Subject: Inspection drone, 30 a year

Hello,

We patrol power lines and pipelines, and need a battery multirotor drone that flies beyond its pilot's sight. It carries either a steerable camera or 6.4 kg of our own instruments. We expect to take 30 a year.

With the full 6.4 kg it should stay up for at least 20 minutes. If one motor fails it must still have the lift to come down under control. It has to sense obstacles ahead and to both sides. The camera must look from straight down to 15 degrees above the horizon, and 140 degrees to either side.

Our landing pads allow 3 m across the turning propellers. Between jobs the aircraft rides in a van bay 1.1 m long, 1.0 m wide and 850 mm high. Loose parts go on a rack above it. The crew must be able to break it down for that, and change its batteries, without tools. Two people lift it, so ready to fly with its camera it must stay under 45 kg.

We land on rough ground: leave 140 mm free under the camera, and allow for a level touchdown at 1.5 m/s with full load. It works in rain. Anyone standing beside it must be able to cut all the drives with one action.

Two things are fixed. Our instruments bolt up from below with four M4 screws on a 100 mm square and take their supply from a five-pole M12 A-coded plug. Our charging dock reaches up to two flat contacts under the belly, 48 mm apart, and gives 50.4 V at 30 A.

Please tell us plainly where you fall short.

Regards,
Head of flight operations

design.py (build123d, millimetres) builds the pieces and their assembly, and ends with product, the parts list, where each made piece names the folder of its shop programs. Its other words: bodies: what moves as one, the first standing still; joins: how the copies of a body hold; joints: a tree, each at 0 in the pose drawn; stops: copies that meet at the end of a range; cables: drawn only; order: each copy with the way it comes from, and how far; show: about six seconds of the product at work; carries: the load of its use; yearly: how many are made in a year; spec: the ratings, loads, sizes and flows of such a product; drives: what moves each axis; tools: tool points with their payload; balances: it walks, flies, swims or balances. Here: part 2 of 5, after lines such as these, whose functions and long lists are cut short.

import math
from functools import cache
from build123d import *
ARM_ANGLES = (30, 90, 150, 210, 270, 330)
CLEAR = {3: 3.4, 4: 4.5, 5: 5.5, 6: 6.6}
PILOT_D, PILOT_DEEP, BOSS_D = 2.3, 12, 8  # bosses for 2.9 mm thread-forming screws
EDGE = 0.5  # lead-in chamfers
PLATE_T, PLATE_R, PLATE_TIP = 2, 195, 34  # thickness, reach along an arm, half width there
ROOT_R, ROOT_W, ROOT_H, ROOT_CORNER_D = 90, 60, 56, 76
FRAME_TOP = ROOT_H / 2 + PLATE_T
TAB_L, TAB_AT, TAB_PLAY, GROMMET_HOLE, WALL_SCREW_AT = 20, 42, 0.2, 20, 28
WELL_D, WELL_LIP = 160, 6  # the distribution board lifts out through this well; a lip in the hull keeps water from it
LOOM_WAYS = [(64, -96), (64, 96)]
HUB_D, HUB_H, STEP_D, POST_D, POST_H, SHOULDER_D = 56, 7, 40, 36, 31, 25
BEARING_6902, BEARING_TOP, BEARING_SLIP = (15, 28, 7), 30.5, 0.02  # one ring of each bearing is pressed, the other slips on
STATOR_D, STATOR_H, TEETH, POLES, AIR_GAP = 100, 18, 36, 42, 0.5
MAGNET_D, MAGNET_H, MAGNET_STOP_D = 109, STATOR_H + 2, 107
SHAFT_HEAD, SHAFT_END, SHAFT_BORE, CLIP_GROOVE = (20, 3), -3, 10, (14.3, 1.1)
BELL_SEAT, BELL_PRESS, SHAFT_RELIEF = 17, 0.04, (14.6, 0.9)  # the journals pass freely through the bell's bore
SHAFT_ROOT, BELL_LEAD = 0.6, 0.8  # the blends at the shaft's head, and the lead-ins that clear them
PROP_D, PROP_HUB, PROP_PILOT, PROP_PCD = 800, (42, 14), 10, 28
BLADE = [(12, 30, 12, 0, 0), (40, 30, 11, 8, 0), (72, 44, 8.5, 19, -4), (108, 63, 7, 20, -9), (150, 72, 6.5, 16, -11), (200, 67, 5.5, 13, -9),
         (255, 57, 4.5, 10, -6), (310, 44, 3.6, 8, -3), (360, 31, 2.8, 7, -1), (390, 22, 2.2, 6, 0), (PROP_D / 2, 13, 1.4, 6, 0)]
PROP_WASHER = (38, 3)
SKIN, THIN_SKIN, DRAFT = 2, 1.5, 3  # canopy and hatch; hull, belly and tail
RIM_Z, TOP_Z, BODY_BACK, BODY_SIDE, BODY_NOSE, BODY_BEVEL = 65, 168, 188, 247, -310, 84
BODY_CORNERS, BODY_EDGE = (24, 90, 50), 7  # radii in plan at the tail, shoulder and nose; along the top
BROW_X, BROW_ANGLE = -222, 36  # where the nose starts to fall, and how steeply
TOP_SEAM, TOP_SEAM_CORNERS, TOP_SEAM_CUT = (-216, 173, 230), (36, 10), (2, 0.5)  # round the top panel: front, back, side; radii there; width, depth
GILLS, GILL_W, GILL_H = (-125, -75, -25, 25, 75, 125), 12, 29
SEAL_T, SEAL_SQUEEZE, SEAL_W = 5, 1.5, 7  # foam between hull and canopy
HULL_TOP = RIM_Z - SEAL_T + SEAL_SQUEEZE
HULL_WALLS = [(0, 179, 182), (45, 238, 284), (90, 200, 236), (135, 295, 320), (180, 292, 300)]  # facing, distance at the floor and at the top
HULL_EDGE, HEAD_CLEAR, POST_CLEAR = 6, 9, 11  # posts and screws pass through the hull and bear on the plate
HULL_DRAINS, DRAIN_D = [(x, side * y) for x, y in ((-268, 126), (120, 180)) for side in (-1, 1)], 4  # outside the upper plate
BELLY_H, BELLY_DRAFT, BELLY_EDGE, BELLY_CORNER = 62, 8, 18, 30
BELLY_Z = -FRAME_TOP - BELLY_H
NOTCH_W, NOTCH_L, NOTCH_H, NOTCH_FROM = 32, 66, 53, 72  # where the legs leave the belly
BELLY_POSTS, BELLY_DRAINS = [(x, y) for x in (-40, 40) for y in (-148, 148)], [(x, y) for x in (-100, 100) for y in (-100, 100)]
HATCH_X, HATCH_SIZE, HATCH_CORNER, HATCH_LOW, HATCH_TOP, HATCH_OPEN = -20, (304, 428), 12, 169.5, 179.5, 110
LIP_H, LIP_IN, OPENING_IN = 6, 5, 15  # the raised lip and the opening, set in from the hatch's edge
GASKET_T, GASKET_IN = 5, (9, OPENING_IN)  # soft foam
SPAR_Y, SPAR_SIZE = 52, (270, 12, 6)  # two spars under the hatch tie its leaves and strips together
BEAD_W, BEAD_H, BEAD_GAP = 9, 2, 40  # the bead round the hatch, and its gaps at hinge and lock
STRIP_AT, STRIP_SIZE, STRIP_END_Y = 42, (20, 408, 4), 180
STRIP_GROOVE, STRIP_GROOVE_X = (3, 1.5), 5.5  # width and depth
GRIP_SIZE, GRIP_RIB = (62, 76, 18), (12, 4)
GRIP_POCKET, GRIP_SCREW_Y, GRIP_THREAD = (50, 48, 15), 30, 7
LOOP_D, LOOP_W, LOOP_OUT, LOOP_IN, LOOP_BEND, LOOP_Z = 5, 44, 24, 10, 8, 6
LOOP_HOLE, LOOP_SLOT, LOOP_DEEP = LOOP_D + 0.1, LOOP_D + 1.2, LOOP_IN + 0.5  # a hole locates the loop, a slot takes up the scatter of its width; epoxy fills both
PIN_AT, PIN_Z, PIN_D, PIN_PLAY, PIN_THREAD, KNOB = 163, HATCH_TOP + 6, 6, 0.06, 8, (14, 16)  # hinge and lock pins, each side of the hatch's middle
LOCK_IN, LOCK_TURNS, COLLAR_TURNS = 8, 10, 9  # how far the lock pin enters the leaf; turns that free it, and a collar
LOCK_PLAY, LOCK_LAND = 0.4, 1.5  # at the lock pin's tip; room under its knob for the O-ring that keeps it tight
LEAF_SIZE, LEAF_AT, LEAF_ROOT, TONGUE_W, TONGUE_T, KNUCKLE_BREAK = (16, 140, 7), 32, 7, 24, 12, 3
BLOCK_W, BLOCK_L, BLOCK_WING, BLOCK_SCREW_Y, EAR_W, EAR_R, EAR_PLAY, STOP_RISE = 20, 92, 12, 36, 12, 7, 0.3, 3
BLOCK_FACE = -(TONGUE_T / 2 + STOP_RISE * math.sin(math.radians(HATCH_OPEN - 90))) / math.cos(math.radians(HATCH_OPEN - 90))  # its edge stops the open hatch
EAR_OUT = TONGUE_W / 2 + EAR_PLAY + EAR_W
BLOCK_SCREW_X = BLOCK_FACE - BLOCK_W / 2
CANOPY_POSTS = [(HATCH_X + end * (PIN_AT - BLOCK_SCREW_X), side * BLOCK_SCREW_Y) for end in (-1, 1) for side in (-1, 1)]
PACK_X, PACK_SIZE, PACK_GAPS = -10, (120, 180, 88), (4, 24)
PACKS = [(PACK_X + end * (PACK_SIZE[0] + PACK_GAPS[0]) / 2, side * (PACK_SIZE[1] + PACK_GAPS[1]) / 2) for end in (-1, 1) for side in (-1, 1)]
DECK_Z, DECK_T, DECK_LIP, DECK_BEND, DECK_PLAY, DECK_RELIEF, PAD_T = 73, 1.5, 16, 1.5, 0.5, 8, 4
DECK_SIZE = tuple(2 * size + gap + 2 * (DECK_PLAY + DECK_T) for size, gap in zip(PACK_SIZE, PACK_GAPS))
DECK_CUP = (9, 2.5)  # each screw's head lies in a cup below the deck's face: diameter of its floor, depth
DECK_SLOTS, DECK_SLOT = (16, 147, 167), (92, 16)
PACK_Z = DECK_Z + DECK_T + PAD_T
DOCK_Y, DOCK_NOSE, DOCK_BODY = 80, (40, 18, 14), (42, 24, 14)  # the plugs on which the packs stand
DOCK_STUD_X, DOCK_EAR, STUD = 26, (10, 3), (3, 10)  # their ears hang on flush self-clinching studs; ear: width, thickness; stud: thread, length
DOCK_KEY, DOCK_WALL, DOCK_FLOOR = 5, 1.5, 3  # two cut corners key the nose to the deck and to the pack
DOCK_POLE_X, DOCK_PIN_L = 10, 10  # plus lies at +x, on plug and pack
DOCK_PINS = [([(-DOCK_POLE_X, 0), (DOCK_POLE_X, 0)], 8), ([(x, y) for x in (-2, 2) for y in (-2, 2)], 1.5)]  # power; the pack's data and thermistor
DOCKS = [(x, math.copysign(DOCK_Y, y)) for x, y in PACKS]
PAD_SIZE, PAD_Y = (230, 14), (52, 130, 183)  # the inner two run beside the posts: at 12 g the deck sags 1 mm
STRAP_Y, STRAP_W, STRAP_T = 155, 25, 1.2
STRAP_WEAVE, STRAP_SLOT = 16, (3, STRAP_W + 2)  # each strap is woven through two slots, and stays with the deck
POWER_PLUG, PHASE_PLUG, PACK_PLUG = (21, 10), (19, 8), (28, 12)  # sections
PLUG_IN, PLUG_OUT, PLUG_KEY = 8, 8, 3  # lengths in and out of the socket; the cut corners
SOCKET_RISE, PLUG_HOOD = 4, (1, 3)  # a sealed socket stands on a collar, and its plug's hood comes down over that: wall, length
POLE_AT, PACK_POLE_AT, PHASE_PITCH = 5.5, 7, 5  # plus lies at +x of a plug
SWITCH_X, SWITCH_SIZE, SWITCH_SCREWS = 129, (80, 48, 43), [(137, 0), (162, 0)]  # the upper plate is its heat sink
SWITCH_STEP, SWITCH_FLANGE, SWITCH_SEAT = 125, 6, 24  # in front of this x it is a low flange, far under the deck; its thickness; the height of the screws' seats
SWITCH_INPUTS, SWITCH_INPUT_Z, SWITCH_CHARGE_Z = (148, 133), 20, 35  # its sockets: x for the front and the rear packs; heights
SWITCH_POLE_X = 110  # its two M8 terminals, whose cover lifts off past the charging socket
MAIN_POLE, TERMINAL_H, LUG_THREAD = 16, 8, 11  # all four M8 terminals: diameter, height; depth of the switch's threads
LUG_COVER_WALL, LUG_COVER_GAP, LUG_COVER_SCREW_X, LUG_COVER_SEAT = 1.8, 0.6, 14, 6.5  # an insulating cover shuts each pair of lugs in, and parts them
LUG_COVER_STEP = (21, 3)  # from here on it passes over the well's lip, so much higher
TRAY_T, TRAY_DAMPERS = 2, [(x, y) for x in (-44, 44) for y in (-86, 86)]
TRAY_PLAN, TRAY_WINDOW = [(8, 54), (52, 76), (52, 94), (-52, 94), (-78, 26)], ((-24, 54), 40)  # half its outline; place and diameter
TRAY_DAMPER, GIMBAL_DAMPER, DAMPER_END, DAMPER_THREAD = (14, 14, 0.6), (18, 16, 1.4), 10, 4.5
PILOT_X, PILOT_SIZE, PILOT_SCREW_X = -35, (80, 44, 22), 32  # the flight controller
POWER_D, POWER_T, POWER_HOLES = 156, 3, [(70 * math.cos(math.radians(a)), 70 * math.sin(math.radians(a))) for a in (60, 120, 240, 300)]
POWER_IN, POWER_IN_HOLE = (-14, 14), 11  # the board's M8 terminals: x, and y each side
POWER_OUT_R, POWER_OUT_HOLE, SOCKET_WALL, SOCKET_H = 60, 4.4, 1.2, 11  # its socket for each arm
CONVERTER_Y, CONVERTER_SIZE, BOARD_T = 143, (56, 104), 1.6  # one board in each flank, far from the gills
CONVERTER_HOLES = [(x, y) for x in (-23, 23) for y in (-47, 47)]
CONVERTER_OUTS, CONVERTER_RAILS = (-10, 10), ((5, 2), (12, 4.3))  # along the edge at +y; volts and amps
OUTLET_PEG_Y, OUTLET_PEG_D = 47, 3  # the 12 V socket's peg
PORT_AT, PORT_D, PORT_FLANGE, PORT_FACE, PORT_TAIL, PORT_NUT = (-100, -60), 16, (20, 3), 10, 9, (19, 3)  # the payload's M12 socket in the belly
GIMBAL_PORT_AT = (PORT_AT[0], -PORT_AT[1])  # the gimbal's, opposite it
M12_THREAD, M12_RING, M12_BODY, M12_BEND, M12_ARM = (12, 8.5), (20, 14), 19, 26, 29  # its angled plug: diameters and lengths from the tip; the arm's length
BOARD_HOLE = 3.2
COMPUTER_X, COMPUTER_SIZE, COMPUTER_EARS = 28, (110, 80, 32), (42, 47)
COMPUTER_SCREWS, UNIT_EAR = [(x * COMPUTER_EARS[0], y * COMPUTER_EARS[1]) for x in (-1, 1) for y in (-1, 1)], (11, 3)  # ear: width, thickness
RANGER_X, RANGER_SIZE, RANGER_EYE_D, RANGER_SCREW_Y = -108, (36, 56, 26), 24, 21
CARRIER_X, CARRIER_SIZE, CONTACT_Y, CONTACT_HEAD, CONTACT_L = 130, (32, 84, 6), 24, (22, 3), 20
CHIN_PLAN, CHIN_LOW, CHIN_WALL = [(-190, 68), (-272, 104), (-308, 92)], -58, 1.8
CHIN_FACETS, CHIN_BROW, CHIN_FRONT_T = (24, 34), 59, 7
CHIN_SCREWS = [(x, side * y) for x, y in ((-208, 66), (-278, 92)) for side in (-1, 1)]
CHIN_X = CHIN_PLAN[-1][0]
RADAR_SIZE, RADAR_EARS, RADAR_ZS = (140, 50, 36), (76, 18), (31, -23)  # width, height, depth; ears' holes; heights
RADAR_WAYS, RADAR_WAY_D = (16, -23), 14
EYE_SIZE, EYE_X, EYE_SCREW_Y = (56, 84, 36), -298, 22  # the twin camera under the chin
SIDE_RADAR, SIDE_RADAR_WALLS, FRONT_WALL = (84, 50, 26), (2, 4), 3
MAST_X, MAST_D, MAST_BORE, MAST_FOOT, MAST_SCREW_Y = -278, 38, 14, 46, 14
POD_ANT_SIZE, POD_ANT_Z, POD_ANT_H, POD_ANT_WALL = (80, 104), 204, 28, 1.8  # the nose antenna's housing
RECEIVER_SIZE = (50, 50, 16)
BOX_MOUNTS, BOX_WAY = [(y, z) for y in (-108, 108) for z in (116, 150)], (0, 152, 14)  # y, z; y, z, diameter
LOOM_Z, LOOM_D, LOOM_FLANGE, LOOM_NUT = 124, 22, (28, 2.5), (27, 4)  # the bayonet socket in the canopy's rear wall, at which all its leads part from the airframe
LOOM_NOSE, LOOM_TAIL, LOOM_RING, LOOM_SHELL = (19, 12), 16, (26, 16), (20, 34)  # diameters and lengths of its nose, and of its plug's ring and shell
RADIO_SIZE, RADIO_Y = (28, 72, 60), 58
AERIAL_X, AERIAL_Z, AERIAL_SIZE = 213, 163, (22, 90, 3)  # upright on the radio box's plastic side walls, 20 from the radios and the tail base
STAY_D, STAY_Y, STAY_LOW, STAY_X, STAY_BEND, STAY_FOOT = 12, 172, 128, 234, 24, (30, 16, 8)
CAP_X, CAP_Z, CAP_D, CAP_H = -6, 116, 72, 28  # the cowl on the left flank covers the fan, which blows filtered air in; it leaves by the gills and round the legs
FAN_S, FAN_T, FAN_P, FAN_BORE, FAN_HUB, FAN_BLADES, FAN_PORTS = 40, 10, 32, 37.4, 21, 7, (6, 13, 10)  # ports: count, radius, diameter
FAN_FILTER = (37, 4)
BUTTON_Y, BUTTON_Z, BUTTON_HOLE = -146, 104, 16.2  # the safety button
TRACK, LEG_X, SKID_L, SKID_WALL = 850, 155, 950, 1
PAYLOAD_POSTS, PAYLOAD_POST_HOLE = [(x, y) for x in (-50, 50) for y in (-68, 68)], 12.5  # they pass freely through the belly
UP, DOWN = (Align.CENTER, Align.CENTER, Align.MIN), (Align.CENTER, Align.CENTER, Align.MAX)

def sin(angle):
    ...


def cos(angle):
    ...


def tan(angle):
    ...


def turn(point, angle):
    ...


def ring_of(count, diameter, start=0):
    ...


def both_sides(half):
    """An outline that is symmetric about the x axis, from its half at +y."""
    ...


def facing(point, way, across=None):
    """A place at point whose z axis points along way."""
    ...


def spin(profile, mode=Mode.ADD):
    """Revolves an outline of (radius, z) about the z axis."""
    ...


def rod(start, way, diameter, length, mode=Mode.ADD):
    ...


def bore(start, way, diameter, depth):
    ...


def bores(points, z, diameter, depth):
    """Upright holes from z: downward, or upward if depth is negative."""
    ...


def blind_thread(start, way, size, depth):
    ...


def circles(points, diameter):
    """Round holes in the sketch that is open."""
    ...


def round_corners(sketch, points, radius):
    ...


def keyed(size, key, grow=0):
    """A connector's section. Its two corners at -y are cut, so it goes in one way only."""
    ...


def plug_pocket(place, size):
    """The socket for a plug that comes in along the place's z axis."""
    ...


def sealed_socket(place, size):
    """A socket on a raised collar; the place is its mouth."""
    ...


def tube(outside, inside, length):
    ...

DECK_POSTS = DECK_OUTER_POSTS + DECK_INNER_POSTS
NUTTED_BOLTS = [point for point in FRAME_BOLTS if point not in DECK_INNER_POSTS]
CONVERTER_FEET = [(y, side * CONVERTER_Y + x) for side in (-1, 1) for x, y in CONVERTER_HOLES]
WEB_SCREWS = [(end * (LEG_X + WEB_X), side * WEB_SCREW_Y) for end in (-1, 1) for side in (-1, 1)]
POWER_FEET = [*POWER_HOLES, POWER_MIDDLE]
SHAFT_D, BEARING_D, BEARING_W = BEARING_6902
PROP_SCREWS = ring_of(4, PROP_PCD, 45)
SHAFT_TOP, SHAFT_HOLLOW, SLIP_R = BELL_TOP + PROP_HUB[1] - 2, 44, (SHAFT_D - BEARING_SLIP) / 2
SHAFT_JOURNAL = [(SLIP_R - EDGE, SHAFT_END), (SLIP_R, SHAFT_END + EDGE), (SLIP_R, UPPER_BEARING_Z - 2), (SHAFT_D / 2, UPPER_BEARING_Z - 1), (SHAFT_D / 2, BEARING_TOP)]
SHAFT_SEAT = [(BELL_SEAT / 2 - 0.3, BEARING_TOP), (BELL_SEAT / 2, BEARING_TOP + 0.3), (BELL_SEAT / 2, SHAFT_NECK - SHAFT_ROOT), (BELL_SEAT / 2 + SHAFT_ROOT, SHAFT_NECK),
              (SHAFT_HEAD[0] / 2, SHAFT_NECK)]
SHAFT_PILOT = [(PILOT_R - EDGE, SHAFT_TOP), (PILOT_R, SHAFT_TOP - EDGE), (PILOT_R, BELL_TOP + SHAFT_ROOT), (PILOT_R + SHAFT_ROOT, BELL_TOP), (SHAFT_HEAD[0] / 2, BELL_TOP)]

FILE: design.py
def make_motor_shaft():
    """Its head holds the bell down against the thrust; the circlip at its foot passes that to the lower bearing."""
    with BuildPart() as shaft:
        spin([(0, SHAFT_END), *SHAFT_JOURNAL, *SHAFT_SEAT, *reversed(SHAFT_PILOT), (0, SHAFT_TOP)])
        for top, (root, wide) in ((0, CLIP_GROOVE), (BEARING_TOP, SHAFT_RELIEF)):
            with Locations((0, 0, top - wide)):
                add(tube(SHAFT_D + 2, root, wide), mode=Mode.SUBTRACT)
        bores([(0, 0)], SHAFT_END, SHAFT_BORE, -SHAFT_HOLLOW)
    return shaft.part


YOKE_RING, TOOTH_W, COIL = (68, 76), 3.4, (38.5, 48, 6.2, 3)  # stator's back iron; a coil's radii, width and overhang


@cache
def make_stator_core():
    with BuildPart() as core:
        with BuildSketch():
            Circle(YOKE_RING[1] / 2)
            Circle(YOKE_RING[0] / 2, mode=Mode.SUBTRACT)
            with PolarLocations((POST_D + YOKE_RING[0]) / 4 + 1, 6):
                Rectangle((YOKE_RING[0] - POST_D) / 2, 5)
            Circle(STEP_D / 2)
            Circle(POST_D / 2 + 0.03, mode=Mode.SUBTRACT)
            with PolarLocations(YOKE_RING[1] / 2 - 1, TEETH):
                Rectangle((STATOR_D - YOKE_RING[1]) / 2 + 0.9, TOOTH_W, align=(Align.MIN, Align.CENTER))
        extrude(amount=STATOR_H)
    return core.part


@cache
def make_stator_winding():
    first, last, wide, over = COIL
    with BuildPart() as winding:
        with BuildSketch(Plane.XY.offset(-over)):
            with PolarLocations(first, TEETH):
                Rectangle(last - first, wide, align=(Align.MIN, Align.CENTER))
        extrude(amount=STATOR_H + 2 * over)
        with Locations((0, 0, -over)):
            add(tube(2 * first + 4, 2 * first - 3, over - 0.5))
        add(make_stator_core(), mode=Mode.SUBTRACT)
    return winding.part


@cache
def make_magnet_ring():
    inner = STATOR_D / 2 + AIR_GAP
    with BuildPart() as ring:
        with BuildSketch():
            Circle(MAGNET_D / 2 - 0.03)
            Circle(inner + 2.2, mode=Mode.SUBTRACT)
            with PolarLocations(inner, POLES):
                Rectangle(2.4, 6, align=(Align.MIN, Align.CENTER))
        extrude(amount=MAGNET_H)
    return ring.part


def propeller(hand):
    """Two twisted blades on a flat hub; hand 1 turns anticlockwise."""
    with BuildPart() as blade:
        for radius, chord, thick, pitch, sweep_back in BLADE:
            camber = 0.04 * chord * min(pitch / 8, 1)
            foil = [(chord / 2 * cos(t), thick / 2 * sin(t) * (0.9 + 0.4 * cos(t) * bool(pitch)) + camber * (sin(t) ** 2 - 0.5)) for t in range(0, 360, 30)]
            with BuildSketch(Plane.YZ.offset(radius)):
                with BuildLine():
                    Spline(*[(hand * (y + sweep_back), z + PROP_HUB[1] / 2) for y, z in (turn(p, pitch) for p in foil)], periodic=True)
                make_face()
        loft()
    with BuildPart() as prop:
        Cylinder(PROP_HUB[0] / 2, PROP_HUB[1], align=UP)
        with PolarLocations(0, 2):
            add(blade.part)
        spin([(0, 0), (PROP_PILOT / 2 + BELL_LEAD, 0), (PROP_PILOT / 2, BELL_LEAD), (PROP_PILOT / 2, PROP_HUB[1]), (0, PROP_HUB[1])], Mode.SUBTRACT)
        bores(PROP_SCREWS, PROP_HUB[1], 4.2, PROP_HUB[1])
    return prop.part


@cache
def make_left_propeller():
    return propeller(1)


@cache
def make_right_propeller():
    return propeller(-1)


def make_propeller_washer():
    with BuildPart() as washer:
        with BuildSketch():
            Circle(PROP_WASHER[0] / 2)
            circles([(0, 0)], PROP_PILOT)
            circles(PROP_SCREWS, CLEAR[4])
        extrude(amount=PROP_WASHER[1])
    return washer.part


# ======== Shells


def body_plan(inset=0):
    """The outline of the canopy's rim."""
    side, nose, bevel = BODY_SIDE - inset, BODY_NOSE + inset, BODY_BEVEL - inset * (2 - math.sqrt(2))
    corners = [(BODY_BACK - inset, side), (nose + bevel, side), (nose, side - bevel)]
    with BuildSketch() as plan:
        Polygon(*both_sides(corners), align=None)
        for (x, y), radius in zip(corners, BODY_CORNERS):
            round_corners(plan, [(x, y), (x, -y)], radius - inset)
    return plan.sketch


def hatch_plan(inset):
    with BuildSketch() as plan:
        with Locations((HATCH_X, 0)):
            RectangleRounded(HATCH_SIZE[0] - 2 * inset, HATCH_SIZE[1] - 2 * inset, max(HATCH_CORNER - inset, 7))
    return plan.sketch


def dome(plan, low, high, draft, edge):
    """A drafted block on a plan, with a rounded top edge; it hangs down if high is below low."""
    with BuildPart() as block:
        with BuildSketch(Plane.XY.offset(low)):
            add(plan)
        extrude(amount=abs(high - low), dir=(0, 0, math.copysign(1, high - low)), taper=draft)
        fillet(block.edges().group_by(Axis.Z)[-1 if high > low else 0], edge)
    return block.part


BROW_WAY = Vector(-sin(BROW_ANGLE), 0, cos(BROW_ANGLE))


def canopy_body(inset, below=0):
    """The canopy's outside, or with an inset its inside, running on below the rim if asked."""
    with BuildPart() as body:
        with BuildSketch(Plane.XY.offset(RIM_Z - below)):
            add(body_plan(inset - below * tan(DRAFT)))
        extrude(amount=TOP_Z - inset - RIM_Z + below, taper=DRAFT)
        split(bisect_by=Plane(Vector(BROW_X, 0, TOP_Z) - BROW_WAY * inset, z_dir=BROW_WAY), keep=Keep.BOTTOM)
        fillet([e for e in body.edges() if e.bounding_box().min.Z > RIM_Z + 1], BODY_EDGE - inset)
        with BuildSketch(Plane.XY.offset(TOP_Z - inset)):
            add(hatch_plan(LIP_IN + inset * tan(30)))
        extrude(amount=LIP_H, taper=30)
    return body.part


def on_back(y, z):
    """A point on the canopy's rear wall."""
    return Vector(BODY_BACK - (z - RIM_Z) * tan(DRAFT), y, z)


def on_brow(y):
    return Vector(MAST_X, y, TOP_Z - (BROW_X - MAST_X) * tan(BROW_ANGLE))


BACK_WAY, FLANK_WAY = Vector(cos(DRAFT), 0, sin(DRAFT)), Vector(0, -cos(DRAFT), sin(DRAFT))
FLANK = facing((CAP_X, -BODY_SIDE + (CAP_Z - RIM_Z) * tan(DRAFT), CAP_Z), FLANK_WAY, (1, 0, 0))
FAN_SCREWS = ring_of(4, FAN_P * math.sqrt(2), 45)
CANOPY_HOLES = [  # on the outer face: where, the way out, diameter
    *[(Vector(x, y, TOP_Z), Vector(0, 0, 1), CLEAR[4]) for x, y in CANOPY_POSTS],
    *[(on_back(y, z), BACK_WAY, CLEAR[3]) for y, z in BOX_MOUNTS],
    *[(on_back(side * STAY_Y, STAY_LOW), BACK_WAY, CLEAR[4]) for side in (-1, 1)],
    (on_back(*BOX_WAY[:2]), BACK_WAY, BOX_WAY[2]),
    (on_back(0, LOOM_Z), BACK_WAY, LOOM_D + 0.5),
    (on_back(BUTTON_Y, BUTTON_Z), BACK_WAY, BUTTON_HOLE + 0.05),
    *[(on_brow(side * MAST_SCREW_Y), BROW_WAY, CLEAR[3]) for side in (-1, 1)],
    (on_brow(0), BROW_WAY, MAST_BORE),
    *[((FLANK * Pos(*p)).position, FLANK_WAY, CLEAR[3]) for p in FAN_SCREWS],
    *[((FLANK * Pos(*p)).position, FLANK_WAY, FAN_PORTS[2]) for p in ring_of(FAN_PORTS[0], 2 * FAN_PORTS[1])],
]


def top_panel(grow=0):
    """What the seam on the canopy's top runs round."""
    front, back, side = TOP_SEAM
    corners = [(front - grow, side + grow), (back + grow, side + grow)]
    with BuildSketch() as plan:
        Polygon(*both_sides(corners[::-1]), align=None)
        for corner, radius in zip(corners, TOP_SEAM_CORNERS):
            round_corners(plan, both_sides([corner]), radius + grow)
    return plan.sketch


def make_canopy():
    with BuildPart() as canopy:
        add(canopy_body(0))
        add(canopy_body(SKIN, 1), mode=Mode.SUBTRACT)
        with BuildSketch(Plane.XY.offset(TOP_Z - 2 * SKIN)):
            add(hatch_plan(OPENING_IN))
        extrude(amount=3 * LIP_H, mode=Mode.SUBTRACT)
        with BuildSketch(Plane.XY.offset(TOP_Z)):
            add(top_panel(TOP_SEAM_CUT[0] / 2))
            add(top_panel(-TOP_SEAM_CUT[0] / 2), mode=Mode.SUBTRACT)
        extrude(amount=-TOP_SEAM_CUT[1], mode=Mode.SUBTRACT)
        with Locations(*[(BODY_NOSE, y, RIM_Z) for y in GILLS]):
            Box(20, GILL_W, GILL_H, align=UP, mode=Mode.SUBTRACT)
        for point, way, diameter in CANOPY_HOLES:
            bore(point + way, -way, diameter, SKIN + 2)
    return canopy.part


def hull_body(inset, above=0):
    """A faceted tub that widens from the upper plate to the canopy's rim."""
    rise = HULL_TOP - FRAME_TOP
    with BuildPart() as body:
        with Locations((0, 0, FRAME_TOP + inset)):
            Box(900, 900, rise - inset + above, align=UP)
        for angle, low, high in HULL_WALLS:
            for a in {angle, -angle % 360}:
                way = Vector(rise * cos(a), rise * sin(a), low - high).normalized()
                split(bisect_by=Plane(Vector(low * cos(a), low * sin(a), FRAME_TOP) - way * inset, z_dir=way), keep=Keep.BOTTOM)
        fillet([e for e in body.edges() if e.bounding_box().min.Z < HULL_TOP - 5], HULL_EDGE - inset)
        with Locations((0, 0, FRAME_TOP + inset)):
            crest = WELL_D / 2 + 1 + inset * tan(30)
            Cone(crest + WELL_LIP * tan(30), crest, WELL_LIP, align=UP, mode=Mode.SUBTRACT)
        fillet(body.faces().sort_by(Axis.Z)[0].inner_wires()[0].edges(), 4 - inset)
    return body.part


HULL_HOLES = [(NUTTED_BOLTS + CONVERTER_FEET, HEAD_CLEAR), (DECK_POSTS + CANOPY_POSTS + WEB_SCREWS, POST_CLEAR), (TRAY_DAMPERS, TRAY_DAMPER[0] + 2),
              (LOOM_WAYS, GROMMET_HOLE), (HULL_DRAINS, DRAIN_D), (CHIN_SCREWS, CLEAR[3])]


def switch_window():
    with BuildSketch() as window, Locations((SWITCH_X, 0)):
        RectangleRounded(SWITCH_SIZE[0] + 1, SWITCH_SIZE[1] + 1, 4.5)
    return window.sketch


def make_hull():
    with BuildPart() as hull:
        add(hull_body(0))
        with BuildSketch(Plane.XY.offset(HULL_TOP)):
            add(body_plan())
        extrude(amount=-THIN_SKIN)
        add(hull_body(THIN_SKIN, 1), mode=Mode.SUBTRACT)
        bores([(0, 0)], FRAME_TOP, WELL_D, -2 * WELL_LIP)
        with BuildSketch(Plane.XY.offset(FRAME_TOP)):
            add(switch_window())
        extrude(amount=2 * THIN_SKIN, mode=Mode.SUBTRACT)
        for points, diameter in HULL_HOLES:
            bores(points, FRAME_TOP, diameter, -4 * THIN_SKIN)
    return hull.part


def make_rim_seal():
    with BuildPart() as seal:
        with BuildSketch():
            add(body_plan())
            add(body_plan(SEAL_W), mode=Mode.SUBTRACT)
        extrude(amount=SEAL_T)
    return seal.part


FILTER_SIZE = (2 * max(GILLS) + 30, GILL_H + 2, 4)


def make_air_filter():
    with BuildPart() as mat:
        Box(*FILTER_SIZE, align=UP)
    return mat.part


def make_fan_filter():
    with BuildPart() as mat:
        Cylinder(FAN_FILTER[0] / 2, FAN_FILTER[1], align=UP)
    return mat.part


def belly_body(inset, above=0):
    inset_rim = 1 + inset - above * tan(BELLY_DRAFT)
    with BuildSketch() as plan:
        Polygon(*[turn((PLATE_R - inset_rim, side * (PLATE_TIP - inset_rim * tan(15))), a) for a in ARM_ANGLES for side in (-1, 1)], align=None)
        fillet(plan.vertices(), BELLY_CORNER - inset_rim)
    return dome(plan.sketch, -FRAME_TOP + above, BELLY_Z + inset, BELLY_DRAFT, BELLY_EDGE - inset)


CONTACTS = [(CARRIER_X, -CONTACT_Y), (CARRIER_X, CONTACT_Y)]
RANGER_SCREWS = [(RANGER_X, -RANGER_SCREW_Y), (RANGER_X, RANGER_SCREW_Y)]
BELLY_HOLES = [(BELLY_POSTS, CLEAR[4]), (CONTACTS, CLEAR[5]), (RANGER_SCREWS, CLEAR[3]), (BELLY_DRAINS, DRAIN_D)]
BELLY_WAYS = [(PAYLOAD_POSTS, PAYLOAD_POST_HOLE), ([PORT_AT, GIMBAL_PORT_AT], PORT_D + 0.2), ([(RANGER_X, 0)], RANGER_EYE_D)]


def make_belly():
    with BuildPart() as belly:
        add(belly_body(0))
        add(belly_body(THIN_SKIN, 1), mode=Mode.SUBTRACT)
        with BuildSketch(Plane.XY.offset(-FRAME_TOP)):  # the legs leave by these notches
            with Locations(*[(end * LEG_X, side * (NOTCH_FROM + NOTCH_L / 2)) for end in (-1, 1) for side in (-1, 1)]):
                RectangleRounded(NOTCH_W, NOTCH_L, 8)
        extrude(amount=-NOTCH_H, mode=Mode.SUBTRACT)
        for points, diameter in BELLY_HOLES + BELLY_WAYS:
            bores(points, BELLY_Z, diameter, -THIN_SKIN)
    return belly.part


# ======== Hatch

STRIP_XS = (HATCH_X - STRIP_AT, HATCH_X + STRIP_AT)
STRIP_SCREWS, SPAR_SCREWS = (-STRIP_END_Y, -SPAR_Y, SPAR_Y, STRIP_END_Y), (LEAF_AT - PIN_AT, -STRIP_AT, STRIP_AT, PIN_AT - LEAF_AT)
STRIP_HOLES = [(x, side * STRIP_END_Y) for x in STRIP_XS for side in (-1, 1)]
SPAR_HOLES = [(HATCH_X + x, side * SPAR_Y) for x in SPAR_SCREWS for side in (-1, 1)]
GRIP_HOLES = [(HATCH_X, -GRIP_SCREW_Y), (HATCH_X, GRIP_SCREW_Y)]
HATCH_HOLES = STRIP_HOLES + SPAR_HOLES + GRIP_HOLES

def hatch_body(inset, below=0):
    """A lid with a raised bead round its edge."""
    panel, shift, edge = HATCH_TOP - inset, inset * tan(30), 4 - inset
    rim = hatch_plan(inset - below * tan(DRAFT))
    with BuildPart() as body:
        add(dome(rim, HATCH_LOW - below, panel + BEAD_H, DRAFT, edge))
        with BuildSketch(Plane.XY.offset(panel + BEAD_H)):
            add(hatch_plan(BEAD_W - shift - BEAD_H * tan(30)))
        extrude(amount=-BEAD_H, taper=30, mode=Mode.SUBTRACT)
        with BuildSketch(Plane.YZ.offset(HATCH_X)), Locations((0, panel - edge - 1)):
            Trapezoid(BEAD_GAP + 2 * shift + 2 * BEAD_H * tan(30), BEAD_H + edge + 1, 60, rotation=180, align=(Align.CENTER, Align.MAX))
        extrude(amount=HATCH_SIZE[0], both=True, mode=Mode.SUBTRACT)
        add(dome(rim, HATCH_LOW - below, panel, DRAFT, edge))
    return body.part


def make_hatch():
    with BuildPart() as hatch:
        add(hatch_body(0))
        add(hatch_body(SKIN, 1), mode=Mode.SUBTRACT)
        bores(HATCH_HOLES, HATCH_TOP, CLEAR[3], SKIN)
    return hatch.part


def make_hatch_gasket():
    with BuildPart() as gasket:
        with BuildSketch():
            add(hatch_plan(GASKET_IN[0]))
            add(hatch_plan(GASKET_IN[1]), mode=Mode.SUBTRACT)
        extrude(amount=GASKET_T)
    return gasket.part


def make_hatch_strip():
    with BuildPart() as strip:
        Box(*STRIP_SIZE, align=UP)
        with Locations((0, 0, STRIP_SIZE[2])), GridLocations(2 * STRIP_GROOVE_X, 0, 2, 1):
            Box(STRIP_GROOVE[0], STRIP_SIZE[1], STRIP_GROOVE[1], align=DOWN, mode=Mode.SUBTRACT)
        bores([(0, y) for y in STRIP_SCREWS], 0, 3, -STRIP_SIZE[2])
    return strip.part


def make_hatch_spar():
    with BuildPart() as spar:
        Box(*SPAR_SIZE, align=DOWN)
        bores([(x, 0) for x in SPAR_SCREWS], 0, CLEAR[3], SPAR_SIZE[2])
    return spar.part


GRIP_TOP = GRIP_SIZE[2] + GRIP_RIB[1]


def make_hatch_catch():
    """The grip between the strips, by whose loop a hand lifts the hatch once the lock pin is out."""
    with BuildPart() as catch:
        with BuildSketch():
            RectangleRounded(*GRIP_SIZE[:2], 5)
        extrude(amount=GRIP_TOP)
        with Locations((0, 0, GRIP_TOP)):
            Box(GRIP_SIZE[0] - 2 * GRIP_RIB[0], GRIP_SIZE[1], GRIP_RIB[1], align=DOWN, mode=Mode.SUBTRACT)
        with BuildSketch():
            RectangleRounded(*GRIP_POCKET[:2], 6)
        extrude(amount=GRIP_POCKET[2], mode=Mode.SUBTRACT)
        for side in (-1, 1):
            blind_thread((0, side * GRIP_SCREW_Y, 0), (0, 0, 1), 3, GRIP_THREAD)
        bore((-LOOP_W / 2, -GRIP_SIZE[1] / 2, LOOP_Z), (0, 1, 0), LOOP_HOLE, LOOP_DEEP)
        with BuildSketch(Plane.XZ.offset(GRIP_SIZE[1] / 2)), Locations((LOOP_W / 2, LOOP_Z)):
            SlotOverall(LOOP_SLOT, LOOP_HOLE)
        extrude(amount=-LOOP_DEEP, mode=Mode.SUBTRACT)
    return catch.part


LOOP_CORNERS = [(-LOOP_W / 2, LOOP_IN), (-LOOP_W / 2, -LOOP_OUT), (LOOP_W / 2, -LOOP_OUT), (LOOP_W / 2, LOOP_IN)]


def make_catch_loop():
    with BuildPart() as loop:
        with BuildLine() as path:
            FilletPolyline(*LOOP_CORNERS, radius=LOOP_BEND)
        with BuildSketch(Plane((-LOOP_W / 2, LOOP_IN, 0), z_dir=(0, -1, 0))):
            Circle(LOOP_D / 2)
        sweep(path=path.line)
    return loop.part


# The hinge's and the lock's pieces have their origin on the pin's axis, and +x points to the hatch.
LEAF_LOW, LEAF_END = -TONGUE_T / 2, LEAF_AT + LEAF_SIZE[0] / 2


def leaf_plan():
    with BuildSketch() as plan:
        with Locations((LEAF_AT, 0)):
            RectangleRounded(*LEAF_SIZE[:2], 6)
        with Locations((-TONGUE_T / 2, 0)):
            Rectangle(LEAF_AT, TONGUE_W, align=(Align.MIN, Align.CENTER))
        round_corners(plan, both_sides([(LEAF_AT - LEAF_SIZE[0] / 2, TONGUE_W / 2)]), LEAF_ROOT)
    return plan.sketch


def make_hatch_leaf():
    with BuildPart() as leaf:
        with BuildSketch(Plane.XY.offset(LEAF_LOW)):
            add(leaf_plan())
        extrude(amount=LEAF_SIZE[2])
        with Locations((-TONGUE_T / 2, 0, 0)):
            Box(LEAF_END + TONGUE_T / 2, TONGUE_W, TONGUE_T, align=(Align.MIN, Align.CENTER, Align.CENTER))
        chamfer(leaf.edges().filter_by(Axis.Y).group_by(Axis.X)[0], KNUCKLE_BREAK)
        bore((0, -TONGUE_W / 2, 0), (0, 1, 0), PIN_D, TONGUE_W)
        bores([(LEAF_AT, -SPAR_Y), (LEAF_AT, SPAR_Y)], LEAF_LOW, 3, -LEAF_SIZE[2])
    return leaf.part


BLOCK_LOW = TOP_Z - PIN_Z


def pin_block(side):
    """A bar with two ears; the pin screws into the ear on that side."""
    with BuildPart() as block:
        with BuildSketch(Plane.XY.offset(BLOCK_LOW)), Locations((BLOCK_SCREW_X, 0)):
            RectangleRounded(BLOCK_W, BLOCK_L, 6)
        extrude(amount=BLOCK_WING)
        with Locations((BLOCK_SCREW_X, 0, BLOCK_LOW)):
            Box(BLOCK_W, 2 * EAR_OUT, STOP_RISE - BLOCK_LOW, align=UP)
        with Locations(*[(BLOCK_FACE, s * (EAR_OUT - EAR_W / 2), BLOCK_LOW) for s in (-1, 1)]):
            Box(EAR_R - BLOCK_FACE, EAR_W, EAR_R - BLOCK_LOW, align=(Align.MIN, Align.CENTER, Align.MIN))
        chamfer(block.edges().filter_by(Axis.Y).group_by(Axis.Z)[-1].group_by(Axis.X)[-1], KNUCKLE_BREAK)
        bore((0, side * EAR_OUT, 0), (0, -side, 0), PIN_THREAD, EAR_W)
        bore((0, -side * EAR_OUT, 0), (0, side, 0), PIN_D, EAR_W)
        bores([(BLOCK_SCREW_X, -BLOCK_SCREW_Y), (BLOCK_SCREW_X, BLOCK_SCREW_Y)], BLOCK_LOW, CLEAR[4], -BLOCK_WING)
    return block.part


def make_hinge_block():
    return pin_block(-1)


def make_lock_block():
    return pin_block(1)


PIN_RELIEF = (PIN_THREAD - 1.8, 2.5)
HINGE_PIN_L, LOCK_PIN_L = 2 * EAR_OUT - 1, EAR_W + EAR_PLAY + LOCK_IN


def pin_profile(length, play, land):
    """From the tip to the knob's top; z = 0 is the ear's outer face."""
    tip, thread, knob, top = (PIN_D - play) / 2, PIN_THREAD / 2, KNOB[0] / 2, land + KNOB[1]
    return [(tip - 1, -length), (tip, 1 - length), (tip, EDGE - EAR_W), (thread, 1.5 - EAR_W), (thread, land), (knob, land), (knob, top - 1), (knob - 1, top)]


HINGE_PIN, LOCK_PIN = pin_profile(HINGE_PIN_L, PIN_PLAY, 0), pin_profile(LOCK_PIN_L, LOCK_PLAY, LOCK_LAND)


def thumb_pin(profile):
    with BuildPart() as pin:
        spin([(0, profile[0][1]), *profile, (0, profile[-1][1])])
        with Locations((0, 0, -PIN_RELIEF[1])):
            add(tube(PIN_THREAD + 1, PIN_RELIEF[0], PIN_RELIEF[1]), mode=Mode.SUBTRACT)
    return pin.part


def make_hinge_pin():
    return thumb_pin(HINGE_PIN)


def make_lock_pin():
    return thumb_pin(LOCK_PIN)


# ======== Battery bay


def facing_out(point):
    """A place whose +y points to the nearer flank. Packs, plugs and the deck's cut-outs all turn with it."""
    return Pos(*point) * Rot(0, 0, 0 if point[1] > 0 else 180)


def on_deck(points):
    """The points as seen from the deck's own middle."""
    return [(x - PACK_X, y) for x, y in points]


DOCK_STUDS = [(x + side * DOCK_STUD_X, y) for x, y in DOCKS for side in (-1, 1)]
STRAP_SLOTS = [(end * STRAP_WEAVE / 2, side * STRAP_Y) for end in (-1, 1) for side in (-1, 1)]
DECK_SLOT_PLACES = on_deck([(x, math.copysign(slot, y)) for x, y in PACKS for slot in DECK_SLOTS])
DECK_FLAT = tuple(size - 2 * (DECK_BEND + DECK_T) for size in DECK_SIZE)


def make_battery_deck():
    """A slotted tray whose four turned-up edges stop the packs. No head stands above its face."""
    floor, deep = DECK_CUP[0] / 2, DECK_CUP[1]
    with BuildPart() as deck:
        with BuildSketch():
            Rectangle(*DECK_FLAT)
            with GridLocations(*DECK_FLAT, 2, 2):
                Rectangle(2 * DECK_RELIEF, 2 * DECK_RELIEF, mode=Mode.SUBTRACT)
            circles(on_deck(DOCK_STUDS), STUD[0])
            with Locations(*[facing_out(point) for point in on_deck(DOCKS)]):
                add(keyed(DOCK_NOSE, DOCK_KEY, 0.5), mode=Mode.SUBTRACT)
            with Locations(*STRAP_SLOTS):
                SlotOverall(STRAP_SLOT[1] + STRAP_SLOT[0], STRAP_SLOT[0], rotation=90, mode=Mode.SUBTRACT)
            with Locations(*DECK_SLOT_PLACES):
                SlotOverall(*DECK_SLOT, mode=Mode.SUBTRACT)
        extrude(amount=DECK_T)
        for z, mode in ((0, Mode.ADD), (DECK_T, Mode.SUBTRACT)):
            with Locations(*[(x, y, z) for x, y in on_deck(DECK_POSTS)]):
                Cone(floor, floor + deep, deep, align=DOWN, mode=mode)
        bores(on_deck(DECK_POSTS), DECK_T, CLEAR[4], DECK_T + deep)
        for angle in (0, 90, 180, 270):
            reach, length = DECK_FLAT[angle // 90 % 2] / 2, DECK_FLAT[1 - angle // 90 % 2] - 2 * DECK_RELIEF
            with BuildSketch(Plane.XZ.rotated((0, 0, angle))), Locations((reach, DECK_BEND + DECK_T)):
                Circle(DECK_BEND + DECK_T)
                Circle(DECK_BEND, mode=Mode.SUBTRACT)
                Rectangle(DECK_LIP, DECK_LIP, align=(Align.MIN, Align.MAX), mode=Mode.INTERSECT)
                with Locations((DECK_BEND, 0)):
                    Rectangle(DECK_T, DECK_LIP - DECK_BEND - DECK_T, align=(Align.MIN, Align.MIN))
            extrude(amount=length / 2, both=True)
    return deck.part


def make_battery_pad():
    with BuildPart() as pad:
        Box(*PAD_SIZE, PAD_T, align=UP)
    return pad.part


DOCK_OFFSET = abs(PACKS[0][1]) - DOCK_Y
DOCK_RECESS = DOCK_NOSE[2] - DECK_T - PAD_T / 2  # deep enough for the strap to squeeze the pads


def make_battery_pack():
    """Its socket, in the underside, lies toward -y, with each live contact deep in a hole of its own; two finger scoops are sunk in its top."""
    with BuildPart() as pack:
        Box(*PACK_SIZE, align=UP)
        fillet(pack.edges().filter_by(Axis.Z), 6)
        chamfer(pack.edges().group_by(Axis.Z)[-1], 1.5)
        with BuildSketch(), Locations((0, -DOCK_OFFSET)):
            add(keyed(DOCK_NOSE, DOCK_KEY, 0.3))
            add(keyed(DOCK_NOSE, DOCK_KEY, -DOCK_WALL - 0.3), mode=Mode.SUBTRACT)
        extrude(amount=DOCK_RECESS, mode=Mode.SUBTRACT)
        for points, diameter in DOCK_PINS:
            bores([(x, y - DOCK_OFFSET) for x, y in points], 0, diameter, -DOCK_RECESS)
        with BuildSketch(Plane.XY.offset(PACK_SIZE[2])), Locations((0, -40), (0, -10)):
            SlotOverall(76, 18)
        extrude(amount=-12, mode=Mode.SUBTRACT)
    return pack.part


def make_battery_plug():
    """The pins stand below the rim of a keyed shroud; the main switch keeps an empty bay's pins dead."""
    with BuildPart() as plug:
        Box(*DOCK_BODY, align=DOWN)
        with BuildSketch():
            SlotCenterToCenter(2 * DOCK_STUD_X, DOCK_EAR[0])
        extrude(amount=-DOCK_EAR[1])
        extrude(keyed(DOCK_NOSE, DOCK_KEY), DOCK_NOSE[2])
        chamfer(plug.edges().group_by(Axis.Z)[-1], 1)
        extrude(Pos(0, 0, DOCK_FLOOR) * keyed(DOCK_NOSE, DOCK_KEY, -DOCK_WALL), DOCK_NOSE[2], mode=Mode.SUBTRACT)
        for points, diameter in DOCK_PINS:
            with Locations(*[(x, y, DOCK_FLOOR) for x, y in points]):
                Cylinder(diameter / 2, DOCK_PIN_L, align=UP)
        bores([(-DOCK_STUD_X, 0), (DOCK_STUD_X, 0)], 0, CLEAR[3], DOCK_EAR[1])
    return plug.part


def make_battery_strap():
    """A loop round two packs and the deck, woven over a bridge in the deck's middle, with its buckle on top."""
    height = PACK_Z + PACK_SIZE[2] - DECK_Z
    with BuildPart() as strap:
        with BuildSketch(Plane.XZ):
            with Locations((0, height / 2)):
                RectangleRounded(DECK_SIZE[0] + 2 * STRAP_T, height + 2 * STRAP_T, 3 + STRAP_T)
                RectangleRounded(DECK_SIZE[0], height, 3, mode=Mode.SUBTRACT)
            with Locations((0, -STRAP_T)):
                Rectangle(STRAP_WEAVE + STRAP_T, DECK_T + 2 * STRAP_T, align=(Align.CENTER, Align.MIN))
                Rectangle(STRAP_WEAVE - STRAP_T, DECK_T + STRAP_T, align=(Align.CENTER, Align.MIN), mode=Mode.SUBTRACT)
        extrude(amount=STRAP_W / 2, both=True)
        with Locations((-50, 0, height)):
            Box(14, STRAP_W + 6, 4, align=UP)
    return strap.part


# ======== Electrics


def unit(size, screws, ribs=0):
    """A bought box that stands on z = 0 with M3 holes in that face, and cooling ribs on top."""
    with BuildPart() as case:
        Box(*size, align=UP)
        fillet(case.edges().filter_by(Axis.Z), 4)
        chamfer(case.edges().group_by(Axis.Z)[-1], 1)
        if ribs:
            with Locations((0, 0, size[2])), GridLocations(0, (size[1] - 12) / ribs, 1, ribs):
                Box(size[0], 3, 4, align=DOWN, mode=Mode.SUBTRACT)
        if screws:
            bores(screws, 0, 3, -UNIT_THREAD)
    return case.part


UNIT_THREAD = 7
SWITCH_FEET = [(x - SWITCH_X, y) for x, y in SWITCH_SCREWS]
SWITCH_POLES = both_sides([(SWITCH_POLE_X - SWITCH_X, POWER_IN[1])])
SWITCH_POLE_TOP, SWITCH_COVER_SCREW = SWITCH_FLANGE + TERMINAL_H, (SWITCH_POLE_X - LUG_COVER_SCREW_X - SWITCH_X, 0)
PACK_SOCKETS = [facing((x - SWITCH_X, side * SWITCH_SIZE[1] / 2, SWITCH_INPUT_Z), (0, side, 0), (0, 0, 1)) for x in SWITCH_INPUTS for side in (-1, 1)]
CHARGE_SOCKET = facing((SWITCH_STEP - SOCKET_RISE - SWITCH_X, 0, SWITCH_CHARGE_Z), (-1, 0, 0), (0, 1, 0))
BOARD_SOCKETS = [Rot(0, 0, angle) * Pos(POWER_OUT_R, 0, 0) * Rot(0, 0, 90) for angle in ARM_ANGLES]
PILOT_FEET = [(-PILOT_SCREW_X, 0), (PILOT_SCREW_X, 0)]
PILOT_SCREWS = [(PILOT_X + x, y) for x, y in PILOT_FEET]
RANGER_FEET = [(0, y) for _, y in RANGER_SCREWS]
SIDE_RADAR_FEET = [(-WALL_SCREW_AT, 0), (WALL_SCREW_AT, 0)]
EYE_FEET = [(8, -EYE_SCREW_Y), (8, EYE_SCREW_Y)]
RADIO_FEET = [(0, -24), (0, 24)]


def make_power_switch():
    """Its tall end stands behind the deck, and takes all plugs."""
    with BuildPart() as switch:
        add(unit(SWITCH_SIZE, []))
        with Locations((SWITCH_STEP - SWITCH_X, 0, SWITCH_FLANGE)):
            Box(*SWITCH_SIZE, align=(Align.MAX, Align.CENTER, Align.MIN), mode=Mode.SUBTRACT)
        for x, y in SWITCH_POLES:
            rod((x, y, SWITCH_FLANGE), (0, 0, 1), MAIN_POLE, TERMINAL_H)
        bores(SWITCH_POLES, SWITCH_POLE_TOP, 8, LUG_THREAD)
        bores([SWITCH_COVER_SCREW], SWITCH_FLANGE, 3, SWITCH_FLANGE)
        bores(SWITCH_FEET, 0, CLEAR[3], -SWITCH_SEAT)
        bores(SWITCH_FEET, SWITCH_SEAT, 6.5, -SWITCH_SIZE[2])
        for place in PACK_SOCKETS:
            plug_pocket(place, PACK_PLUG)
        sealed_socket(CHARGE_SOCKET, POWER_PLUG)
    return switch.part


@cache
def cable_plug(size, hooded=True):
    """z = 0 is its socket's mouth."""
    with BuildPart() as plug:
        extrude(keyed(size, PLUG_KEY), -PLUG_IN)
        chamfer(plug.edges().group_by(Axis.Z)[0], EDGE)
        grip = keyed(size, PLUG_KEY, SOCKET_WALL + PLUG_HOOD[0] if hooded else EDGE)
        extrude(grip, PLUG_OUT)
        if hooded:
            with BuildSketch():
                add(grip)
                add(keyed(size, PLUG_KEY, SOCKET_WALL), mode=Mode.SUBTRACT)
            extrude(amount=-PLUG_HOOD[1])
    return plug.part


def lug_room(grow):
    """The plan of the room for two lugs that point along +x; the origin lies between their terminals."""
    palm, barrel, end = MAIN_PALM[0] / 2 + grow, MAIN_BARREL[0] / 2 + grow, MAIN_END + LUG_COVER_WALL
    with BuildSketch() as plan:
        with Locations((0, -POWER_IN[1]), (0, POWER_IN[1])):
            Circle(palm)
            Polygon(*both_sides([(end, barrel), (MAIN_END - MAIN_BARREL[2], barrel), (MAIN_PALM[0] / 2, palm), (0, palm)]), align=None)
    return plan.sketch


@cache
def make_terminal_cover():
    """A tunnel for each lug, which ends over the cable's insulation; the screw lies sunk in the bridge between them."""
    clear = TERMINAL_H + MAIN_BARREL[0] + LUG_COVER_GAP
    with BuildPart() as cover:
        with BuildSketch():
            add(lug_room(LUG_COVER_GAP + LUG_COVER_WALL))
            with Locations((LUG_COVER_SCREW_X, 0)):
                Rectangle(BOSS_D + 2, POWER_IN[1])
        extrude(amount=clear + LUG_COVER_WALL)
        extrude(lug_room(LUG_COVER_GAP), clear, dir=(0, 0, 1), mode=Mode.SUBTRACT)
        with Locations((LUG_COVER_STEP[0], 0, 0)):
            Box(MAIN_END, 4 * POWER_IN[1], LUG_COVER_STEP[1], align=(Align.MIN, Align.CENTER, Align.MIN), mode=Mode.SUBTRACT)
        bores([(LUG_COVER_SCREW_X, 0)], 0, CLEAR[3], -LUG_COVER_SEAT)
        bores([(LUG_COVER_SCREW_X, 0)], LUG_COVER_SEAT, 6.5, -clear)
    return cover.part


def make_board_socket():
    with BuildPart() as socket:
        extrude(keyed(POWER_PLUG, PLUG_KEY, SOCKET_WALL), SOCKET_H)
        plug_pocket(Pos(0, 0, SOCKET_H), POWER_PLUG)
        for side in (-1, 1):
            rod((side * POLE_AT, 0, 0), (0, 0, -1), POWER_OUT_HOLE - 0.2, POWER_T + 1)
    return socket.part


def make_board_terminal():
    with BuildPart() as terminal:
        Cylinder(MAIN_POLE / 2, TERMINAL_H, align=UP)
        Cylinder(POWER_IN_HOLE / 2 - 0.1, POWER_T + 1, align=DOWN)
        bores([(0, 0)], TERMINAL_H, 8, TERMINAL_H + POWER_T + 1)
    return terminal.part


def m12_socket(contacts, hole):
    """An M12 panel socket, fitted from within; its flange seats on z = 0."""
    r, flange = PORT_D / 2, PORT_FLANGE[0] / 2
    with BuildPart() as socket:
        spin([(0, -PORT_TAIL), (r, -PORT_TAIL), (r, -PORT_FLANGE[1]), (flange, -PORT_FLANGE[1]), (flange, 0), (r, 0), (r, PORT_FACE), (6, PORT_FACE), (6, 1), (4.2, 1),
              (4.2, PORT_FACE - EDGE), (0, PORT_FACE - EDGE)])
        bores(contacts, PORT_FACE, hole, PORT_FACE - 1)
    return socket.part


def make_payload_socket():
    return m12_socket([(0, 0), *ring_of(4, 5.5, 45)], 1)


def make_gimbal_socket():
    return m12_socket([*ring_of(3, 2.2), *ring_of(9, 5.8)], 0.6)


def make_gimbal_plug():
    """An angled M12 plug, with its tip on z = 0 and its arm along +x."""
    (thread, thread_l), (ring, ring_end), body = M12_THREAD, M12_RING, M12_BODY / 2
    with BuildPart() as plug:
        spin([(4.3, 0), (thread / 2, 0), (thread / 2, thread_l), (ring / 2, thread_l), (ring / 2, ring_end), (body, ring_end), (body, M12_BEND + body - 2),
              (body - 2, M12_BEND + body), (0, M12_BEND + body), (0, thread_l), (4.3, thread_l)])
        rod((0, 0, M12_BEND), (1, 0, 0), M12_BODY - 4, M12_ARM)
    return plug.part


def make_canopy_socket():
    """A bayonet bulkhead socket; its flange seats on z = 0, and its nose points along +z."""
    (nose, nose_l), (flange, flange_t) = LOOM_NOSE, LOOM_FLANGE
    with BuildPart() as socket:
        spin([(0, -LOOM_TAIL), (LOOM_D / 2, -LOOM_TAIL), (LOOM_D / 2, 0), (flange / 2, 0), (flange / 2, flange_t), (nose / 2, flange_t), (nose / 2, flange_t + nose_l - EDGE),
              (nose / 2 - EDGE, flange_t + nose_l), (0, flange_t + nose_l)])
    return socket.part


def make_canopy_plug():
    """z = 0 is the face of its coupling ring. The bayonet's pins and the contacts are left undrawn."""
    (ring, ring_l), (shell, shell_l) = LOOM_RING, LOOM_SHELL
    with BuildPart() as plug:
        spin([(0, 0), (ring / 2, 0), (ring / 2, ring_l), (shell / 2, ring_l), (shell / 2, shell_l), (0, shell_l)])
        bores([(0, 0)], 0, LOOM_NOSE[0], EDGE - LOOM_NOSE[1])
        bores(ring_of(12, ring + 2), 0, 3, -ring_l)
    return plug.part


def make_flight_controller():
    with BuildPart() as controller:
        add(unit((*PILOT_SIZE[:2], PILOT_SIZE[2] - 8), PILOT_FEET))
        Box(38, 38, PILOT_SIZE[2], align=UP)
        chamfer(controller.edges().group_by(Axis.Z)[-1], 2)
        bores(PILOT_FEET, 0, 3, -UNIT_THREAD)
    return controller.part


def make_mission_computer():
    with BuildPart() as computer:
        add(unit(COMPUTER_SIZE, [], 10))
        with BuildSketch(), GridLocations(2 * COMPUTER_EARS[0], 0, 2, 1):
            SlotCenterToCenter(2 * COMPUTER_EARS[1], UNIT_EAR[0], rotation=90)
        extrude(amount=UNIT_EAR[1])
        bores(COMPUTER_SCREWS, 0, CLEAR[3], -UNIT_EAR[1])
    return computer.part


def make_radio():
    return unit(RADIO_SIZE, RADIO_FEET)


def make_satellite_receiver():
    with BuildPart() as receiver:
        add(unit((*RECEIVER_SIZE[:2], RECEIVER_SIZE[2] - 5), []))
        Box(35, 35, RECEIVER_SIZE[2], align=UP)
    return receiver.part


def make_blade_aerial():
    with BuildPart() as aerial:
        Box(*AERIAL_SIZE, align=UP)
    return aerial.part


def make_rangefinder():
    with BuildPart() as ranger:
        add(unit(RANGER_SIZE, RANGER_FEET))
        rod((0, 0, 0), (0, 0, -1), RANGER_EYE_D - 1, THIN_SKIN + 2)
        bores([(-5, 0), (5, 0)], -THIN_SKIN - 2, 8, -1)
    return ranger.part


def make_side_radar():
    return unit(SIDE_RADAR, SIDE_RADAR_FEET)


RADAR_HOLES = [(x * RADAR_EARS[0], y * RADAR_EARS[1]) for x in (-1, 1) for y in (-1, 1)]


def make_nose_radar():
    with BuildPart() as radar:
        Box(*RADAR_SIZE, align=UP)
        fillet(radar.edges().filter_by(Axis.Z), 8)
        fillet(radar.edges().group_by(Axis.Z)[-1], 6)
        with BuildSketch(), Locations((0, -RADAR_EARS[1]), (0, RADAR_EARS[1])):
            SlotCenterToCenter(2 * RADAR_EARS[0], UNIT_EAR[0])
        extrude(amount=UNIT_EAR[1])
        bores(RADAR_HOLES, 0, CLEAR[3], -UNIT_EAR[1])
    return radar.part


def make_twin_camera():
    """It hangs from z = 0 and looks to -x."""
    with BuildPart() as camera:
        Box(*EYE_SIZE, align=DOWN)
        chamfer(camera.edges().filter_by(Axis.X), 5)
        for side in (-1, 1):
            front = Vector(-EYE_SIZE[0] / 2, side * 20, -EYE_SIZE[2] / 2)
            rod(front, (-1, 0, 0), 28, 7)
            bore(front - Vector(7, 0, 0), (1, 0, 0), 20, 3)
        bores(EYE_FEET, 0, 3, UNIT_THREAD)
    return camera.part


@cache
def hollow_mount(diameter, height, wall):
    """A thin silicone barrel between two ends with M3 inserts."""
    end, waist, bulge = DAMPER_END / 2, DAMPER_THREAD + EDGE, diameter / 2
    with BuildPart() as mount:
        with BuildSketch(Plane.XZ):
            with BuildLine():
                Polyline((end, waist - wall), (end, 0), (1.5, 0), (1.5, waist), (end - wall, waist))
                ThreePointArc((end - wall, waist), (bulge - wall, height / 2), (end - wall, height - waist))
                Polyline((end - wall, height - waist), (1.5, height - waist), (1.5, height), (end, height), (end, height - waist + wall))
                ThreePointArc((end, height - waist + wall), (bulge, height / 2), (end, waist - wall))
            make_face()
        revolve(axis=Axis.Z)
    return mount.part


def make_avionics_tray():
    with BuildPart() as tray:
        with BuildSketch() as flat:
            Polygon(*both_sides(TRAY_PLAN), align=None)
            fillet(flat.vertices(), 7)
            circles(TRAY_DAMPERS + PILOT_SCREWS, CLEAR[3])
            circles(both_sides([TRAY_WINDOW[0]]), TRAY_WINDOW[1])
        extrude(amount=TRAY_T)
    return tray.part


def make_distribution_board():
    with BuildPart() as board:
        with BuildSketch():
            Circle(POWER_D / 2)
            circles(POWER_FEET, BOARD_HOLE)
            circles(both_sides([POWER_IN]), POWER_IN_HOLE)
            circles([turn(p, a) for a in ARM_ANGLES for p in both_sides([(POWER_OUT_R, POLE_AT)])], POWER_OUT_HOLE)
        extrude(amount=POWER_T)
    return board.part


def make_converter_board():
    with BuildPart() as board:
        with BuildSketch():
            Rectangle(*CONVERTER_SIZE)
            circles(CONVERTER_HOLES, BOARD_HOLE)
            circles([(CONVERTER_OUTS[1], OUTLET_PEG_Y)], OUTLET_PEG_D)
        extrude(amount=BOARD_T)
    return board.part


def make_contact_carrier():
    with BuildPart() as carrier:
        with BuildSketch():
            RectangleRounded(*CARRIER_SIZE[:2], 12)
            circles([(0, y) for _, y in CONTACTS], CLEAR[5])
        extrude(amount=CARRIER_SIZE[2])
    return carrier.part


CONTACT_PROFILE = [(2, CONTACT_L), (2.5, CONTACT_L - EDGE), (2.5, 0), (CONTACT_HEAD[0] / 2, 0), (CONTACT_HEAD[0] / 2, -CONTACT_HEAD[1])]
CONTACT_THREAD = 13


def make_charging_contact():
    with BuildPart() as contact:
        spin([(0, CONTACT_L), *CONTACT_PROFILE, (0, -CONTACT_HEAD[1])])
    return contact.part


# ======== Nose


def chin_body(inset):
    side_cut, back_cut = CHIN_FACETS
    with BuildPart() as body:
        with BuildSketch(Plane.XY.offset(CHIN_LOW + inset)):
            Polygon(*both_sides(CHIN_PLAN), align=None)
            if inset:
                offset(amount=-inset, kind=Kind.INTERSECTION)
        extrude(amount=ROOT_H / 2 - CHIN_LOW - inset, dir=(0, 0, 1))
        for point, way in [((CHIN_PLAN[0][0], 0, CHIN_LOW + back_cut), (1, 0, -1)), *[((0, s * CHIN_PLAN[1][1], CHIN_LOW + side_cut), (0, s, -1)) for s in (-1, 1)]]:
            split(bisect_by=Plane(Vector(point) - Vector(way).normalized() * inset, z_dir=way), keep=Keep.BOTTOM)
    return body.part


RADAR_SCREWS = [(y, z + dz) for z in RADAR_ZS for y, dz in RADAR_HOLES]
EYE_SCREWS = [(EYE_X + x, y) for x, y in EYE_FEET]
EYE_WAY = (EYE_X + 14, 0)


def make_chin():
    """The faceted box under the nose, with a tall front for the two radars."""
    with BuildPart() as chin:
        add(chin_body(0))
        add(chin_body(CHIN_WALL), mode=Mode.SUBTRACT)
        with BuildSketch(Plane.YZ.offset(CHIN_X)), Locations((0, CHIN_LOW + 8)):
            RectangleRounded(2 * RADAR_EARS[0] + 14, CHIN_BROW - CHIN_LOW - 8, 6, align=(Align.CENTER, Align.MIN))
        extrude(amount=CHIN_FRONT_T)
        for x, y in CHIN_SCREWS:
            with Locations((x, y, ROOT_H / 2)):
                Cylinder(BOSS_D / 2, PILOT_DEEP + 3, align=DOWN)
                Box(BOSS_D / 2, 9, PILOT_DEEP + 3, align=(Align.CENTER, Align.MIN if y > 0 else Align.MAX, Align.MAX))
        bores(CHIN_SCREWS, ROOT_H / 2, PILOT_D, PILOT_DEEP)
        for y, z in RADAR_SCREWS:
            bore((CHIN_X, y, z), (1, 0, 0), PILOT_D, CHIN_FRONT_T)
        for z in RADAR_WAYS:
            bore((CHIN_X, 0, z), (1, 0, 0), RADAR_WAY_D, CHIN_FRONT_T)
        bore((CHIN_PLAN[0][0], 0, 0), (-1, 0, 0), GROMMET_HOLE, CHIN_WALL)
        bores(EYE_SCREWS, CHIN_LOW, CLEAR[3], -CHIN_WALL)
        bores([EYE_WAY], CHIN_LOW, 10, -CHIN_WALL)
    return chin.part


def antenna_plan(inset):
    """Square at the back, with two cut corners at the front."""
    x, y = POD_ANT_SIZE[0] / 2 - inset, POD_ANT_SIZE[1] / 2 - inset
    cut = 20 - inset * (2 - math.sqrt(2))
    with BuildSketch() as plan:
        Polygon(*both_sides([(x, y), (cut - x, y), (-x, y - cut)]), align=None)
        fillet(plan.vertices(), 13 - inset)
    return plan.sketch


MAST_H, ANT_FLOOR = POD_ANT_Z - on_brow(0).Z, 3
